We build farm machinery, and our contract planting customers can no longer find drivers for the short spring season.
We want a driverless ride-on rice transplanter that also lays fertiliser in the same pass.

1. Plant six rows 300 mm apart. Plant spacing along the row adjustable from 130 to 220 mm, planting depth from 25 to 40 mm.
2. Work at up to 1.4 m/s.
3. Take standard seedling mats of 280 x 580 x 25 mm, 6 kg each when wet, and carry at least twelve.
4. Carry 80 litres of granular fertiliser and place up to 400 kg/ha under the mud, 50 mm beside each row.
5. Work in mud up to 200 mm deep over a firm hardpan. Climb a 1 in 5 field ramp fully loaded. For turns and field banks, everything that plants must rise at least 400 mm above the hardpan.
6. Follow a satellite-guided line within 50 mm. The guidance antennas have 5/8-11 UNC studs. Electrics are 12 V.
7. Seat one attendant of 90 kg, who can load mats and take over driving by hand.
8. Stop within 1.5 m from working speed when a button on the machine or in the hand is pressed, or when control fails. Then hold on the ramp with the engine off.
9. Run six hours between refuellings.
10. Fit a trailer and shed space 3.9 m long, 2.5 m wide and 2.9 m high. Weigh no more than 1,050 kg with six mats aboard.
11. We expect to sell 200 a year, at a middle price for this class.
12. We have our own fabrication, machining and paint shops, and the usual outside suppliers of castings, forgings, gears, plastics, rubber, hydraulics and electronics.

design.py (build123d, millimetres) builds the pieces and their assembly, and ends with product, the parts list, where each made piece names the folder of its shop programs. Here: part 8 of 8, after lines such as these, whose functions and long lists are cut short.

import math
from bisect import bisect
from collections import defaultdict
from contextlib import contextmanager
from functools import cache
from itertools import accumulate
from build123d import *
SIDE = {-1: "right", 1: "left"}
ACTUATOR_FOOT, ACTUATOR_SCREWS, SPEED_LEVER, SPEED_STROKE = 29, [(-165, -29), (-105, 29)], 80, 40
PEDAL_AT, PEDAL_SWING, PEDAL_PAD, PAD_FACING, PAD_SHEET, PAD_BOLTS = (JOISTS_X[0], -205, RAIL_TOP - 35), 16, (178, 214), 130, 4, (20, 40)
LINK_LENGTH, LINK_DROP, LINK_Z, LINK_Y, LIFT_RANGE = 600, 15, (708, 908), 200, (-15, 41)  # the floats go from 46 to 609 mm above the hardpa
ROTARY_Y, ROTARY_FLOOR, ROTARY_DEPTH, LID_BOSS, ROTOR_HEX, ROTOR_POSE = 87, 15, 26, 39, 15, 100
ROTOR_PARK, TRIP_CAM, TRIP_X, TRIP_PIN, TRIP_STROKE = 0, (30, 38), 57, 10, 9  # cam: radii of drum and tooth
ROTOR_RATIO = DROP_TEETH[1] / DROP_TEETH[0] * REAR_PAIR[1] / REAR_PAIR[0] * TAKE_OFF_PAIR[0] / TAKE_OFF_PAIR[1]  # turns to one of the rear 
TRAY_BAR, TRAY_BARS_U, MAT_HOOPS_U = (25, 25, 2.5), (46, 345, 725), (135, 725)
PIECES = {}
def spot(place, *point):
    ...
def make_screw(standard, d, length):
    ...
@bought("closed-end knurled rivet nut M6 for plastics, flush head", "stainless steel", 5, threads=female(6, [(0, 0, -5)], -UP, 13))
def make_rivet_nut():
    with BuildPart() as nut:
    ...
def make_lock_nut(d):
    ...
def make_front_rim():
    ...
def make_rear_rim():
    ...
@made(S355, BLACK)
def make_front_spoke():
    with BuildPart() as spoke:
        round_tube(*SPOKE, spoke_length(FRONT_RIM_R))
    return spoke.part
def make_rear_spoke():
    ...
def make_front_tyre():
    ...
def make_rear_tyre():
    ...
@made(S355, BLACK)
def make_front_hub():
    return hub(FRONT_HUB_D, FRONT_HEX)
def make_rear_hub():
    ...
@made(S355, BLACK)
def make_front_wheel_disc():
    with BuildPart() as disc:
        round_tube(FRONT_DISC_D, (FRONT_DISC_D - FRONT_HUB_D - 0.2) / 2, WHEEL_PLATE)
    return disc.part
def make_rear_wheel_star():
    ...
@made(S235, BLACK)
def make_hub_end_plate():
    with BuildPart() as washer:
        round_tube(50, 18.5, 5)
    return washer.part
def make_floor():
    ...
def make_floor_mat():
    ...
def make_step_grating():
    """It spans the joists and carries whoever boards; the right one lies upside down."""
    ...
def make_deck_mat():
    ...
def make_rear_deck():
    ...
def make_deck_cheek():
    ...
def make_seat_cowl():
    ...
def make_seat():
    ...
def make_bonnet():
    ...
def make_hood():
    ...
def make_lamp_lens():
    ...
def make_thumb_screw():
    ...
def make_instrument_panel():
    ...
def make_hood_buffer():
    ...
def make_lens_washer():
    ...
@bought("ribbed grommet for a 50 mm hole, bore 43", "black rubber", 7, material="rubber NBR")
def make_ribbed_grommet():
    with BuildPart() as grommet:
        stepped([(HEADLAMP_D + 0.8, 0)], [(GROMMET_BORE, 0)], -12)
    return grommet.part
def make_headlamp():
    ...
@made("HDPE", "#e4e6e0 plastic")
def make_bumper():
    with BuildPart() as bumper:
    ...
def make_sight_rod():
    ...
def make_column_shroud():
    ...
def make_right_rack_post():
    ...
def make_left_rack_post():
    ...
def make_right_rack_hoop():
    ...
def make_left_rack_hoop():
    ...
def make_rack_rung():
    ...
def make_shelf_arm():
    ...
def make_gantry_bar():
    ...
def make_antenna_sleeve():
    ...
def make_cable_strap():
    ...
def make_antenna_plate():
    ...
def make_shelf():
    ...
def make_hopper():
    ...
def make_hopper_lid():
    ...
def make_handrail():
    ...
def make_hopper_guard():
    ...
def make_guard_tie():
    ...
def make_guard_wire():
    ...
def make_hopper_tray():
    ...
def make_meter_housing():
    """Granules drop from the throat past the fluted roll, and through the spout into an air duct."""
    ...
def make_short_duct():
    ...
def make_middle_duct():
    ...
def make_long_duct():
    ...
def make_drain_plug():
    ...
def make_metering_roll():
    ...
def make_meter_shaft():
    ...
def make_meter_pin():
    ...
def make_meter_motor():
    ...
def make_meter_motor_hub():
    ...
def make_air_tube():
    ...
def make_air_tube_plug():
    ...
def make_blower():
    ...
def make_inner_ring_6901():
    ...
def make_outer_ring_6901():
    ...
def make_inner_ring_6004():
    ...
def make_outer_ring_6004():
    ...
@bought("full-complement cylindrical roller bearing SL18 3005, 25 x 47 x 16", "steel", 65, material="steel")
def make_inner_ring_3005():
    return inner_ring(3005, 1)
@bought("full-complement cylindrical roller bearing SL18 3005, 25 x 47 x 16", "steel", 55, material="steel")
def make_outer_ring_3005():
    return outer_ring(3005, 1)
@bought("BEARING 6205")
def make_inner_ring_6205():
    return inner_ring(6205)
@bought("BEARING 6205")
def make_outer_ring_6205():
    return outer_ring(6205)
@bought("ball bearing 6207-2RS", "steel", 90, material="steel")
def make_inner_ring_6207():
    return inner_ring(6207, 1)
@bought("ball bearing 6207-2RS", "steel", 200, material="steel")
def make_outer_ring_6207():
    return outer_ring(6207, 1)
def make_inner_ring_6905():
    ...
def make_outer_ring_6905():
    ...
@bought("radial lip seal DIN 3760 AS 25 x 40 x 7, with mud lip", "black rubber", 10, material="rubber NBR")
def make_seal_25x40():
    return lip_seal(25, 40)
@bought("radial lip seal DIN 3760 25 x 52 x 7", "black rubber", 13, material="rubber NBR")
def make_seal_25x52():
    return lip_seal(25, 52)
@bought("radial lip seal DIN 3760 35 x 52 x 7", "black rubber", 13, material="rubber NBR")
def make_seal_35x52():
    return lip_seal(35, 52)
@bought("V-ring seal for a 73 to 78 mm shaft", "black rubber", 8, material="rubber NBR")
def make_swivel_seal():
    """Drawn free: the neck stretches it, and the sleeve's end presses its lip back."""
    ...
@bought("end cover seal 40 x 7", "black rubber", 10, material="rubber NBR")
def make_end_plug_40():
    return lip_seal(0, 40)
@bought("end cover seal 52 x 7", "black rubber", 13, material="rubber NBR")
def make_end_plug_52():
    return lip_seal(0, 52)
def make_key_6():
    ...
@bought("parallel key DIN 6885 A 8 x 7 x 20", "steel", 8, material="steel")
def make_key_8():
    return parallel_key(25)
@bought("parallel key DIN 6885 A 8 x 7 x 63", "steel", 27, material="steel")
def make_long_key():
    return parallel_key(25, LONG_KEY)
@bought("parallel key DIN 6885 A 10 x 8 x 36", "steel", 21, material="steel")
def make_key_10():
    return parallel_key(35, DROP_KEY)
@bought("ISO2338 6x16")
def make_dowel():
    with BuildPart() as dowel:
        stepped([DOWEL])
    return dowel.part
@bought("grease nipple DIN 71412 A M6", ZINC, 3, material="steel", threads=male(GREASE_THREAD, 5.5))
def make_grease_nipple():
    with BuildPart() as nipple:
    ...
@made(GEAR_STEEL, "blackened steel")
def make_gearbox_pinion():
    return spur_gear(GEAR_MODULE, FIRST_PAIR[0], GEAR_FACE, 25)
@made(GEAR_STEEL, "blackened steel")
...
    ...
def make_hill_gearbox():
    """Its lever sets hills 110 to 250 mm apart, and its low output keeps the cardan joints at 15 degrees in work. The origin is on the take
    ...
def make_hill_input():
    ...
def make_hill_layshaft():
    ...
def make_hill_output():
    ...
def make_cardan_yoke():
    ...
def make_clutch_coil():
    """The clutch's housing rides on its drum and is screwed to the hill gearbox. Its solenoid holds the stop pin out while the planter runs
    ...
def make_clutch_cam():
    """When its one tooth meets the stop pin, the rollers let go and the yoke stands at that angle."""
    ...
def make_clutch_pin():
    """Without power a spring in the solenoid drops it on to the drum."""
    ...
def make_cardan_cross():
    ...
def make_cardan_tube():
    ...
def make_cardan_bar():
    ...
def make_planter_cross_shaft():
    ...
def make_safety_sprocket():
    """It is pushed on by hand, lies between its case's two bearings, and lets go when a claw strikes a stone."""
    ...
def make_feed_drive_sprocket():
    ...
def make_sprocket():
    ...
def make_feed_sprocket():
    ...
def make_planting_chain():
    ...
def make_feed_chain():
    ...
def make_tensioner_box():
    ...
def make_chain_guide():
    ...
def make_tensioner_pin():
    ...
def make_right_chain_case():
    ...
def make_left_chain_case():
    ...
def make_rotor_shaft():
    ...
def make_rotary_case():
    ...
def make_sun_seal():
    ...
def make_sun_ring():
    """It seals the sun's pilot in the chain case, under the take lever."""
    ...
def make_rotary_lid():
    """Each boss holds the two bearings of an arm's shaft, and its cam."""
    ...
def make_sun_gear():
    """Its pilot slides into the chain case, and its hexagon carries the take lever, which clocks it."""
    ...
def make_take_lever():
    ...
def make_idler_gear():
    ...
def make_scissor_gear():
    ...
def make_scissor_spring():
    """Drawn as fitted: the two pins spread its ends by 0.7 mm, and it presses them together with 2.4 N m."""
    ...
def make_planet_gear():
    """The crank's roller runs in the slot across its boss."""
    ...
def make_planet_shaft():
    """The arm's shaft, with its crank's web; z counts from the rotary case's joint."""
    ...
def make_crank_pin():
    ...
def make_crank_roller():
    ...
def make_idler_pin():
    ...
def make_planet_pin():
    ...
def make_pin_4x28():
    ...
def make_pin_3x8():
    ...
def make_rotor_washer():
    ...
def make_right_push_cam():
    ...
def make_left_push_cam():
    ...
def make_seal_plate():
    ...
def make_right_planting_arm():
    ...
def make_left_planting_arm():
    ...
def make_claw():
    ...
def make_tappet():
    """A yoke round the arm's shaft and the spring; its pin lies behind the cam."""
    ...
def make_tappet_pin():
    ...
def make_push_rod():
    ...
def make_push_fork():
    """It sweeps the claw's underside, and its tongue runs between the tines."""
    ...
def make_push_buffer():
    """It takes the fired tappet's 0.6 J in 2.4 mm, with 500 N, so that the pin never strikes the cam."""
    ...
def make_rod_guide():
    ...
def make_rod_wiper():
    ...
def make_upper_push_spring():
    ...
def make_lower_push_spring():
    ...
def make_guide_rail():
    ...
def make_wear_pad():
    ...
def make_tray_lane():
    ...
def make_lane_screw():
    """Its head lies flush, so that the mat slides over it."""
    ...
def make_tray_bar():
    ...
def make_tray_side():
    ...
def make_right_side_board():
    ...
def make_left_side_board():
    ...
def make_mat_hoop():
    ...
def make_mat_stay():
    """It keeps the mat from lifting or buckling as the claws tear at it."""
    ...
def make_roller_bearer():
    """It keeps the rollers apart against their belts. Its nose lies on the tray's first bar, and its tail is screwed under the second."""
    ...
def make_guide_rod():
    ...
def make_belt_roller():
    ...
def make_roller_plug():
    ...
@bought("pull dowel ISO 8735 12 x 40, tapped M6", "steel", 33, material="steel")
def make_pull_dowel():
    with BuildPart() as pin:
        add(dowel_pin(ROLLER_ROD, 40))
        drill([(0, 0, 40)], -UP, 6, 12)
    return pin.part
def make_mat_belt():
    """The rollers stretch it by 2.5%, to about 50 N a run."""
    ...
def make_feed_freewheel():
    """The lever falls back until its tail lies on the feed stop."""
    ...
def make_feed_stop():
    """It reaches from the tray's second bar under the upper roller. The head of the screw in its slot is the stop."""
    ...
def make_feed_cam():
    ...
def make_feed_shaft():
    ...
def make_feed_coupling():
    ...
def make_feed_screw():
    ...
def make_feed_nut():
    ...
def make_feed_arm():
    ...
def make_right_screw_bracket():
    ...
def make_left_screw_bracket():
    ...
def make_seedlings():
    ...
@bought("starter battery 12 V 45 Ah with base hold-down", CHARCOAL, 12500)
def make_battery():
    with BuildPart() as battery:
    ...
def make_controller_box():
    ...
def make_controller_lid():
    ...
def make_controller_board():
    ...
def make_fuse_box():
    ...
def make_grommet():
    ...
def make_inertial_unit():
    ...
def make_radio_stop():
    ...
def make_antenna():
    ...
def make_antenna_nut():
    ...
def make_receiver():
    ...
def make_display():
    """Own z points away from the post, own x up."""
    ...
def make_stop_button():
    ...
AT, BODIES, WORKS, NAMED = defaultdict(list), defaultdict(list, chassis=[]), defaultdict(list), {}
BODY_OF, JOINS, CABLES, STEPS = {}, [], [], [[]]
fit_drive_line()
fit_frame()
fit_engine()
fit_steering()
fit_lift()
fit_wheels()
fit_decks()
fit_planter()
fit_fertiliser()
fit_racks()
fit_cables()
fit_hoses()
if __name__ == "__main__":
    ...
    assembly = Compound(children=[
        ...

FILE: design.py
        *[place * make_front_rim() for place in AT["Front rim"]],  # Front rim
        *[place * make_front_tyre() for place in AT["Front tyre"]],  # Front tyre
        *[place * make_screw("ISO4017", 12, 30) for place in AT["Bolt M12x30"]],  # Bolt M12x30
        *[place * make_rear_hub() for place in AT["Rear hub"]],  # Rear hub
        *[place * make_rear_wheel_star() for place in AT["Rear wheel star"]],  # Rear wheel star
        *[place * make_rear_spoke() for place in AT["Rear spoke"]],  # Rear spoke
        *[place * make_rear_rim() for place in AT["Rear rim"]],  # Rear rim
        *[place * make_rear_tyre() for place in AT["Rear tyre"]],  # Rear tyre
        *[place * make_floor() for place in AT["Floor"]],  # Floor
        *[place * make_floor_mat() for place in AT["Floor mat"]],  # Floor mat
        *[place * make_column_shroud() for place in AT["Column shroud"]],  # Column shroud
        *[place * make_pedal_pad() for place in AT["Pedal pad"]],  # Pedal pad
        *[place * make_screw("ISO4762", 6, 20) for place in AT["Cap screw M6x20"]],  # Cap screw M6x20
        *[place * make_speed_control() for place in AT["Speed control"]],  # Speed control
        *[place * make_hand_lever() for place in AT["Hand lever"]],  # Hand lever
        *[place * make_lever_knob() for place in AT["Lever knob"]],  # Lever knob
        *[place * make_radiator_baffle() for place in AT["Radiator baffle"]],  # Radiator baffle
        *[place * make_bonnet() for place in AT["Bonnet"]],  # Bonnet
        *[place * make_instrument_panel() for place in AT["Instrument panel"]],  # Instrument panel
        *[place * make_screw("ISO7380", 6, 20) for place in AT["Button screw M6x20"]],  # Button screw M6x20
        *[place * make_headlamp() for place in AT["Headlamp"]],  # Headlamp
        *[place * make_lamp_lens() for place in AT["Lamp lens"]],  # Lamp lens
        *[place * make_lens_washer() for place in AT["Lens washer"]],  # Lens washer
        *[place * make_hood() for place in AT["Hood"]],  # Hood
        *[place * make_hood_buffer() for place in AT["Hood buffer"]],  # Hood buffer
        *[place * make_thumb_screw() for place in AT["Thumb screw"]],  # Thumb screw
        *[place * make_step_tread() for place in AT["Step tread"]],  # Step tread
        *[place * make_step_hoop() for place in AT["Step hoop"]],  # Step hoop
        *[place * make_right_step_brace() for place in AT["Right step brace"]],  # Right step brace
        *[place * make_step_strap() for place in AT["Step strap"]],  # Step strap
        *[place * make_step_grating() for place in AT["Step grating"]],  # Step grating
        *[place * make_screw("ISO4017", 8, 60) for place in AT["Bolt M8x60"]],  # Bolt M8x60
        *[place * make_left_step_brace() for place in AT["Left step brace"]],  # Left step brace
        *[place * make_rear_deck() for place in AT["Rear deck"]],  # Rear deck
        *[place * make_deck_cheek() for place in AT["Deck cheek"]],  # Deck cheek
        *[place * make_deck_mat() for place in AT["Deck mat"]],  # Deck mat
        *[place * make_grommet() for place in AT["Grommet"]],  # Grommet
        *[place * make_controller_box() for place in AT["Controller box"]],  # Controller box
        *[place * make_fuse_box() for place in AT["Fuse box"]],  # Fuse box
        *[place * make_controller_board() for place in AT["Controller board"]],  # Controller board
        *[place * make_screw("ISO4762", 3, 6) for place in AT["Cap screw M3x6"]],  # Cap screw M3x6
        *[place * make_controller_lid() for place in AT["Controller lid"]],  # Controller lid
        *[place * make_screw("ISO4762", 4, 12) for place in AT["Cap screw M4x12"]],  # Cap screw M4x12
        *[place * make_inertial_unit() for place in AT["Inertial unit"]],  # Inertial unit
        *[place * make_radio_stop() for place in AT["Radio stop"]],  # Radio stop
        *[place * make_seat_cowl() for place in AT["Seat cowl"]],  # Seat cowl
        *[place * make_seat() for place in AT["Seat"]],  # Seat
        *[place * make_screw("ISO4762", 8, 16) for place in AT["Cap screw M8x16"]],  # Cap screw M8x16
        *[place * make_steering_shaft() for place in AT["Steering shaft"]],  # Steering shaft
        *[place * make_key_6() for place in AT["Key 6"]],  # Key 6
        *[place * make_column_tube() for place in AT["Column tube"]],  # Column tube
        *[place * make_switch_pod() for place in AT["Switch pod"]],  # Switch pod
        *[place * make_steering_motor() for place in AT["Steering motor"]],  # Steering motor
        *[place * make_steering_rotor() for place in AT["Steering rotor"]],  # Steering rotor
        *[place * make_screw("ISO7380", 5, 16) for place in AT["Button screw M5x16"]],  # Button screw M5x16
        *[place * make_hand_wheel() for place in AT["Hand wheel"]],  # Hand wheel
        *[place * make_hill_gearbox() for place in AT["Hill gearbox"]],  # Hill gearbox
        *[place * make_hill_input() for place in AT["Hill input"]],  # Hill input
        *[place * make_hill_layshaft() for place in AT["Hill layshaft"]],  # Hill layshaft
        *[place * make_hill_output() for place in AT["Hill output"]],  # Hill output
        *[place * make_planter_beam() for place in AT["Planter beam"]],  # Planter beam
        *[place * make_roll_pin() for place in AT["Roll pin"]],  # Roll pin
        *[place * make_feed_case_plate() for place in AT["Feed case plate"]],  # Feed case plate
        *[place * make_chain_guard() for place in AT["Chain guard"]],  # Chain guard
        *[place * make_case_hanger() for place in AT["Case hanger"]],  # Case hanger
        *[place * make_right_rail_bracket() for place in AT["Right rail bracket"]],  # Right rail bracket
        *[place * make_beam_end_plate() for place in AT["Beam end plate"]],  # Beam end plate
        *[place * make_end_guard() for place in AT["End guard"]],  # End guard
        *[place * make_tray_stay() for place in AT["Tray stay"]],  # Tray stay
        *[place * make_roll_stop() for place in AT["Roll stop"]],  # Roll stop
        *[place * make_spring_seat() for place in AT["Spring seat"]],  # Spring seat
        *[place * make_marker_bracket() for place in AT["Marker bracket"]],  # Marker bracket
        *[place * make_mud_shield() for place in AT["Mud shield"]],  # Mud shield
        *[place * make_marker_sleeve() for place in AT["Marker sleeve"]],  # Marker sleeve
        *[place * make_left_rail_bracket() for place in AT["Left rail bracket"]],  # Left rail bracket
        *[place * make_planter_cross_shaft() for place in AT["Planter cross shaft"]],  # Planter cross shaft
        *[place * make_feed_crown_gear() for place in AT["Feed crown gear"]],  # Feed crown gear
        *[place * make_rotor_shaft() for place in AT["Rotor shaft"]],  # Rotor shaft
        *[place * make_left_chain_case() for place in AT["Left chain case"]],  # Left chain case
        *[place * make_tensioner_pin() for place in AT["Tensioner pin"]],  # Tensioner pin
        *[place * make_tensioner_box() for place in AT["Tensioner box"]],  # Tensioner box
        *[place * make_chain_guide() for place in AT["Chain guide"]],  # Chain guide
        *[place * make_safety_sprocket() for place in AT["Safety sprocket"]],  # Safety sprocket
        *[place * make_sprocket() for place in AT["Sprocket"]],  # Sprocket
        *[place * make_planting_chain() for place in AT["Planting chain"]],  # Planting chain
        *[place * make_right_chain_case() for place in AT["Right chain case"]],  # Right chain case
        *[place * make_sun_ring() for place in AT["Sun ring"]],  # Sun ring
        *[place * make_rotary_case() for place in AT["Rotary case"]],  # Rotary case
        *[place * make_sun_gear() for place in AT["Sun gear"]],  # Sun gear
        *[place * make_outer_ring_6905() for place in AT["Outer ring 6905"]],  # Outer ring 6905
        *[place * make_inner_ring_6905() for place in AT["Inner ring 6905"]],  # Inner ring 6905
        *[place * make_sun_seal() for place in AT["Sun seal"]],  # Sun seal
        *[place * make_take_lever() for place in AT["Take lever"]],  # Take lever
        *[place * make_idler_pin() for place in AT["Idler pin"]],  # Idler pin
        *[place * make_planet_pin() for place in AT["Planet pin"]],  # Planet pin
        *[place * make_scissor_gear() for place in AT["Scissor gear"]],  # Scissor gear
        *[place * make_pin_3x8() for place in AT["Pin 3x8"]],  # Pin 3x8
        *[place * make_scissor_spring() for place in AT["Scissor spring"]],  # Scissor spring
        *[place * make_idler_gear() for place in AT["Idler gear"]],  # Idler gear
        *[place * make_planet_gear() for place in AT["Planet gear"]],  # Planet gear
        *[place * make_rotary_lid() for place in AT["Rotary lid"]],  # Rotary lid
        *[place * make_planet_shaft() for place in AT["Planet shaft"]],  # Planet shaft
        *[place * make_outer_ring_6901() for place in AT["Outer ring 6901"]],  # Outer ring 6901
        *[place * make_inner_ring_6901() for place in AT["Inner ring 6901"]],  # Inner ring 6901
        *[place * make_crank_pin() for place in AT["Crank pin"]],  # Crank pin
        *[place * make_crank_roller() for place in AT["Crank roller"]],  # Crank roller
        *[place * make_screw("ISO4762", 5, 20) for place in AT["Cap screw M5x20"]],  # Cap screw M5x20
        *[place * make_seal_plate() for place in AT["Seal plate"]],  # Seal plate
        *[place * make_right_push_cam() for place in AT["Right push cam"]],  # Right push cam
        *[place * make_right_planting_arm() for place in AT["Right planting arm"]],  # Right planting arm
        *[place * make_rod_guide() for place in AT["Rod guide"]],  # Rod guide
        *[place * make_rod_wiper() for place in AT["Rod wiper"]],  # Rod wiper
        *[place * make_push_buffer() for place in AT["Push buffer"]],  # Push buffer
        *[place * make_tappet() for place in AT["Tappet"]],  # Tappet
        *[place * make_tappet_pin() for place in AT["Tappet pin"]],  # Tappet pin
        *[place * make_upper_push_spring() for place in AT["Upper push spring"]],  # Upper push spring
        *[place * make_push_rod() for place in AT["Push rod"]],  # Push rod
        *[place * make_push_fork() for place in AT["Push fork"]],  # Push fork
        *[place * make_claw() for place in AT["Claw"]],  # Claw
        *[place * make_screw("ISO7380", 5, 12) for place in AT["Button screw M5x12"]],  # Button screw M5x12
        *[place * make_screw("ISO4762", 4, 40) for place in AT["Cap screw M4x40"]],  # Cap screw M4x40
        *[place * make_pin_4x28() for place in AT["Pin 4x28"]],  # Pin 4x28
        *[place * make_lower_push_spring() for place in AT["Lower push spring"]],  # Lower push spring
        *[place * make_rotor_washer() for place in AT["Rotor washer"]],  # Rotor washer
        *[place * make_left_push_cam() for place in AT["Left push cam"]],  # Left push cam
        *[place * make_left_planting_arm() for place in AT["Left planting arm"]],  # Left planting arm
        *[place * make_feed_drive_sprocket() for place in AT["Feed drive sprocket"]],  # Feed drive sprocket
        *[place * make_screw("ISO4026", 6, 8) for place in AT["Set screw M6x8"]],  # Set screw M6x8
        *[place * make_feed_screw() for place in AT["Feed screw"]],  # Feed screw
        *[place * make_feed_nut() for place in AT["Feed nut"]],  # Feed nut
        *[place * make_right_screw_bracket() for place in AT["Right screw bracket"]],  # Right screw bracket
        *[place * make_outer_ring_6004() for place in AT["Outer ring 6004"]],  # Outer ring 6004
        *[place * make_inner_ring_6004() for place in AT["Inner ring 6004"]],  # Inner ring 6004
        *[place * make_left_screw_bracket() for place in AT["Left screw bracket"]],  # Left screw bracket
        *[place * make_feed_sprocket() for place in AT["Feed sprocket"]],  # Feed sprocket
        *[place * make_feed_coupling() for place in AT["Feed coupling"]],  # Feed coupling
        *[place * make_feed_shaft() for place in AT["Feed shaft"]],  # Feed shaft
        *[place * make_feed_cam() for place in AT["Feed cam"]],  # Feed cam
        *[place * make_screw("ISO4762", 8, 75) for place in AT["Cap screw M8x75"]],  # Cap screw M8x75
        *[place * make_feed_chain() for place in AT["Feed chain"]],  # Feed chain
        *[place * make_guide_rail() for place in AT["Guide rail"]],  # Guide rail
        *[place * make_wear_pad() for place in AT["Wear pad"]],  # Wear pad
        *[place * make_screw("ISO7380", 4, 6) for place in AT["Button screw M4x6"]],  # Button screw M4x6
        *[place * make_tray_side() for place in AT["Tray side"]],  # Tray side
        *[place * make_tray_bar() for place in AT["Tray bar"]],  # Tray bar
        *[place * make_feed_arm() for place in AT["Feed arm"]],  # Feed arm
        *[place * make_feed_stop() for place in AT["Feed stop"]],  # Feed stop
        *[place * make_belt_roller() for place in AT["Belt roller"]],  # Belt roller
        *[place * make_roller_plug() for place in AT["Roller plug"]],  # Roller plug
        *[place * make_roller_bearer() for place in AT["Roller bearer"]],  # Roller bearer
        *[place * make_mat_belt() for place in AT["Mat belt"]],  # Mat belt
        *[place * make_feed_freewheel() for place in AT["Feed freewheel"]],  # Feed freewheel
        *[place * make_mat_hoop() for place in AT["Mat hoop"]],  # Mat hoop
        *[place * make_mat_stay() for place in AT["Mat stay"]],  # Mat stay
        *[place * make_tray_lane() for place in AT["Tray lane"]],  # Tray lane
        *[place * make_lane_screw() for place in AT["Lane screw"]],  # Lane screw
        *[place * make_guide_rod() for place in AT["Guide rod"]],  # Guide rod
        *[place * make_balance_collar() for place in AT["Balance collar"]],  # Balance collar
        *[place * make_balance_spring() for place in AT["Balance spring"]],  # Balance spring
        *[place * make_balance_arm() for place in AT["Balance arm"]],  # Balance arm
        *[place * make_slide_block() for place in AT["Slide block"]],  # Slide block
        *[place * make_right_side_board() for place in AT["Right side board"]],  # Right side board
        *[place * make_left_side_board() for place in AT["Left side board"]],  # Left side board
        *[place * make_depth_pipe() for place in AT["Depth pipe"]],  # Depth pipe
        *[place * make_float_arm() for place in AT["Float arm"]],  # Float arm
        *[place * make_pipe_plate() for place in AT["Pipe plate"]],  # Pipe plate
        *[place * make_depth_lever() for place in AT["Depth lever"]],  # Depth lever
        *[place * make_opener_bar() for place in AT["Opener bar"]],  # Opener bar
        *[place * make_furrow_opener() for place in AT["Furrow opener"]],  # Furrow opener
        *[place * make_float() for place in AT["Float"]],  # Float
        *[place * make_float_bracket() for place in AT["Float bracket"]],  # Float bracket
        *[place * make_float_pin() for place in AT["Float pin"]],  # Float pin
        *[place * make_float_clip() for place in AT["Float clip"]],  # Float clip
        *[place * make_float_sensor() for place in AT["Float sensor"]],  # Float sensor
        *[place * make_lock_nut(10) for place in AT["Lock nut M10"]],  # Lock nut M10
        *[place * make_marker_arm() for place in AT["Marker arm"]],  # Marker arm
        *[place * make_marker_collar() for place in AT["Marker collar"]],  # Marker collar
        *[place * make_marker_wheel() for place in AT["Marker wheel"]],  # Marker wheel
        *[place * make_marker_pin() for place in AT["Marker pin"]],  # Marker pin
        *[place * make_marker_screw() for place in AT["Marker screw"]],  # Marker screw
        *[place * make_cardan_yoke() for place in AT["Cardan yoke"]],  # Cardan yoke
        *[place * make_cardan_cross() for place in AT["Cardan cross"]],  # Cardan cross
        *[place * make_cardan_bar() for place in AT["Cardan bar"]],  # Cardan bar
        *[place * make_cardan_tube() for place in AT["Cardan tube"]],  # Cardan tube
        *[place * make_clutch_coil() for place in AT["Clutch coil"]],  # Clutch coil
        *[place * make_clutch_cam() for place in AT["Clutch cam"]],  # Clutch cam
        *[place * make_clutch_pin() for place in AT["Clutch pin"]],  # Clutch pin
        *[place * make_roll_spring() for place in AT["Roll spring"]],  # Roll spring
        *[place * make_seedlings() for place in AT["Seedlings"]],  # Seedlings
        *[place * make_hopper_tray() for place in AT["Hopper tray"]],  # Hopper tray
        *[place * make_guard_tie() for place in AT["Guard tie"]],  # Guard tie
        *[place * make_handrail() for place in AT["Handrail"]],  # Handrail
        *[place * make_hopper_guard() for place in AT["Hopper guard"]],  # Hopper guard
        *[place * make_handrail_sleeve() for place in AT["Handrail sleeve"]],  # Handrail sleeve
        *[place * make_guard_wire() for place in AT["Guard wire"]],  # Guard wire
        *[place * make_meter_shaft() for place in AT["Meter shaft"]],  # Meter shaft
        *[place * make_meter_housing() for place in AT["Meter housing"]],  # Meter housing
        *[place * make_metering_roll() for place in AT["Metering roll"]],  # Metering roll
        *[place * make_meter_pin() for place in AT["Meter pin"]],  # Meter pin
        *[place * make_meter_motor() for place in AT["Meter motor"]],  # Meter motor
        *[place * make_meter_motor_hub() for place in AT["Meter motor hub"]],  # Meter motor hub
        *[place * make_hopper() for place in AT["Hopper"]],  # Hopper
        *[place * make_short_duct() for place in AT["Short duct"]],  # Short duct
        *[place * make_middle_duct() for place in AT["Middle duct"]],  # Middle duct
        *[place * make_long_duct() for place in AT["Long duct"]],  # Long duct
        *[place * make_drain_plug() for place in AT["Drain plug"]],  # Drain plug
        *[place * make_air_tube() for place in AT["Air tube"]],  # Air tube
        *[place * make_air_tube_plug() for place in AT["Air tube plug"]],  # Air tube plug
        *[place * make_blower() for place in AT["Blower"]],  # Blower
        *[place * make_hopper_lid() for place in AT["Hopper lid"]],  # Hopper lid
        *[place * make_gantry_bar() for place in AT["Gantry bar"]],  # Gantry bar
        *[place * make_right_rack_post() for place in AT["Right rack post"]],  # Right rack post
        *[place * make_rack_rung() for place in AT["Rack rung"]],  # Rack rung
        *[place * make_right_rack_hoop() for place in AT["Right rack hoop"]],  # Right rack hoop
        *[place * make_shelf_arm() for place in AT["Shelf arm"]],  # Shelf arm
        *[place * make_antenna_sleeve() for place in AT["Antenna sleeve"]],  # Antenna sleeve
        *[place * make_antenna_plate() for place in AT["Antenna plate"]],  # Antenna plate
        *[place * make_left_rack_post() for place in AT["Left rack post"]],  # Left rack post

        *[place * make_left_rack_hoop() for place in AT["Left rack hoop"]],  # Left rack hoop
        *[place * make_shelf() for place in AT["Shelf"]],  # Shelf
        *[place * make_antenna() for place in AT["Antenna"]],  # Antenna
        *[place * make_antenna_nut() for place in AT["Antenna nut"]],  # Antenna nut
        *[place * make_receiver() for place in AT["Receiver"]],  # Receiver
        *[place * make_stop_button() for place in AT["Stop button"]],  # Stop button
        *[place * make_display() for place in AT["Display"]],  # Display
        *[place * make_cable_strap() for place in AT["Cable strap"]],  # Cable strap
        *[place * make_sight_rod() for place in AT["Sight rod"]],  # Sight rod
        *[place * make_belly_pan() for place in AT["Belly pan"]],  # Belly pan
        *[place * make_pan_cheek() for place in AT["Pan cheek"]],  # Pan cheek
    ])

    wheels = [f"{side} rear wheel" for side in SIDE.values()]
    product = {
        "name": "Driverless six-row rice transplanter",
        "yearly": 200,

        "pieces": {name: PIECES[name] for name in AT},
        "bodies": BODIES,
        "joins": JOINS,
        "order": STEPS[0],
        **WORKS,
        # Rails: 12 V from the 45 Ah battery and the 40 A alternator, by an 80 A main fuse; the starter (150 A) has its own pair.
        #   12 V drives, behind the 70 A relay that any of three stop buttons, the radio stop or 0.2 s of silence from the controller opens: steering motor (25 A,
        #   own CAN driver and encoder), fuel solenoid (2 A), by CAN-switched relays two blowers (5 A each), the planting clutch's solenoid (3 A) and the brake's valve (1 A),
        #   and through the controller the speed actuator with its clutch, the lift valve and the meter motors.
        #   With this rail dead the engine stops, the hydrostat springs to neutral and the brake's springs apply it; that is also the parking brake.
        #   The controller slows the machine to 0.3 m/s before it draws or drops the planting clutch's stop pin.
        #   12 V keyed: radiator fan (7 A), headlamp (1 A), guidance (3 A), radio stop, instrument panel, and the controller with the throttle actuator.
        #   5 V, 0.3 A, from the controller's regulator: its processor, CAN transceiver and sensors.
        # Controller leads, one cable each: speed and throttle actuators (3 A bridge and potentiometer input each), lift valve (two 2 A switches),
        #   meter motors (3 A switch and encoder input each), hydrostat, lift and steering angle sensors (inputs), switch pod (inputs, CAN on to the
        #   steering motor and the instrument panel), inertial unit (CAN), guidance computer (CAN, on to the receiver, which feeds both antennas by coaxial cable),
        #   fuse box (supply and CAN, on to the float's tilt sensor). Each cable but the battery's holds all its cores, the return among them.
        "cables": CABLES,
        "rolls": {"along": [1, 0, 0], "wheels": [[wheel, NAMED[wheel + " tyre"]] for wheel in wheels], "driven_by": wheels[0]},
        "tools": [{"on": "Tray bar-2", "at": tuple(spot(tray_place(), TRAY_BARS_U[1], 0, 0)), "payload_kg": 36}],  # a second mat in each lane
        "carries": [{"on": ["Seat-1"], "newtons": 900}, {"on": ["Hopper-1", "Hopper-2"], "newtons": 900}],
        "spec": {"grams": 936000, "size": [3500, 2230, 2615], "volts": 12},  # an estimate: 900 kg with applicator and guidance, and six mats
        "show": [
            {"move": {wheels[0]: (ROTOR_POSE - ROTOR_PARK + 9 * 180) / ROTOR_RATIO, "speed actuator": SPEED_STROKE / 2, "right meter": 540, "left meter": 540, "lift": 0, "planter roll": 0}, "seconds": 4, "steady": True},
            {"move": {"clutch pin": TRIP_STROKE}, "seconds": 0.5},
            {"move": {"lift": LIFT_RANGE[1], "steering": 360, "speed actuator": 0, "planter roll": 0}, "seconds": 1.5},
            {"move": {"lift": 0, "steering": 0, "brake pedal": PEDAL_SWING, "planter roll": 0}, "seconds": 1.5},
        ],
    }
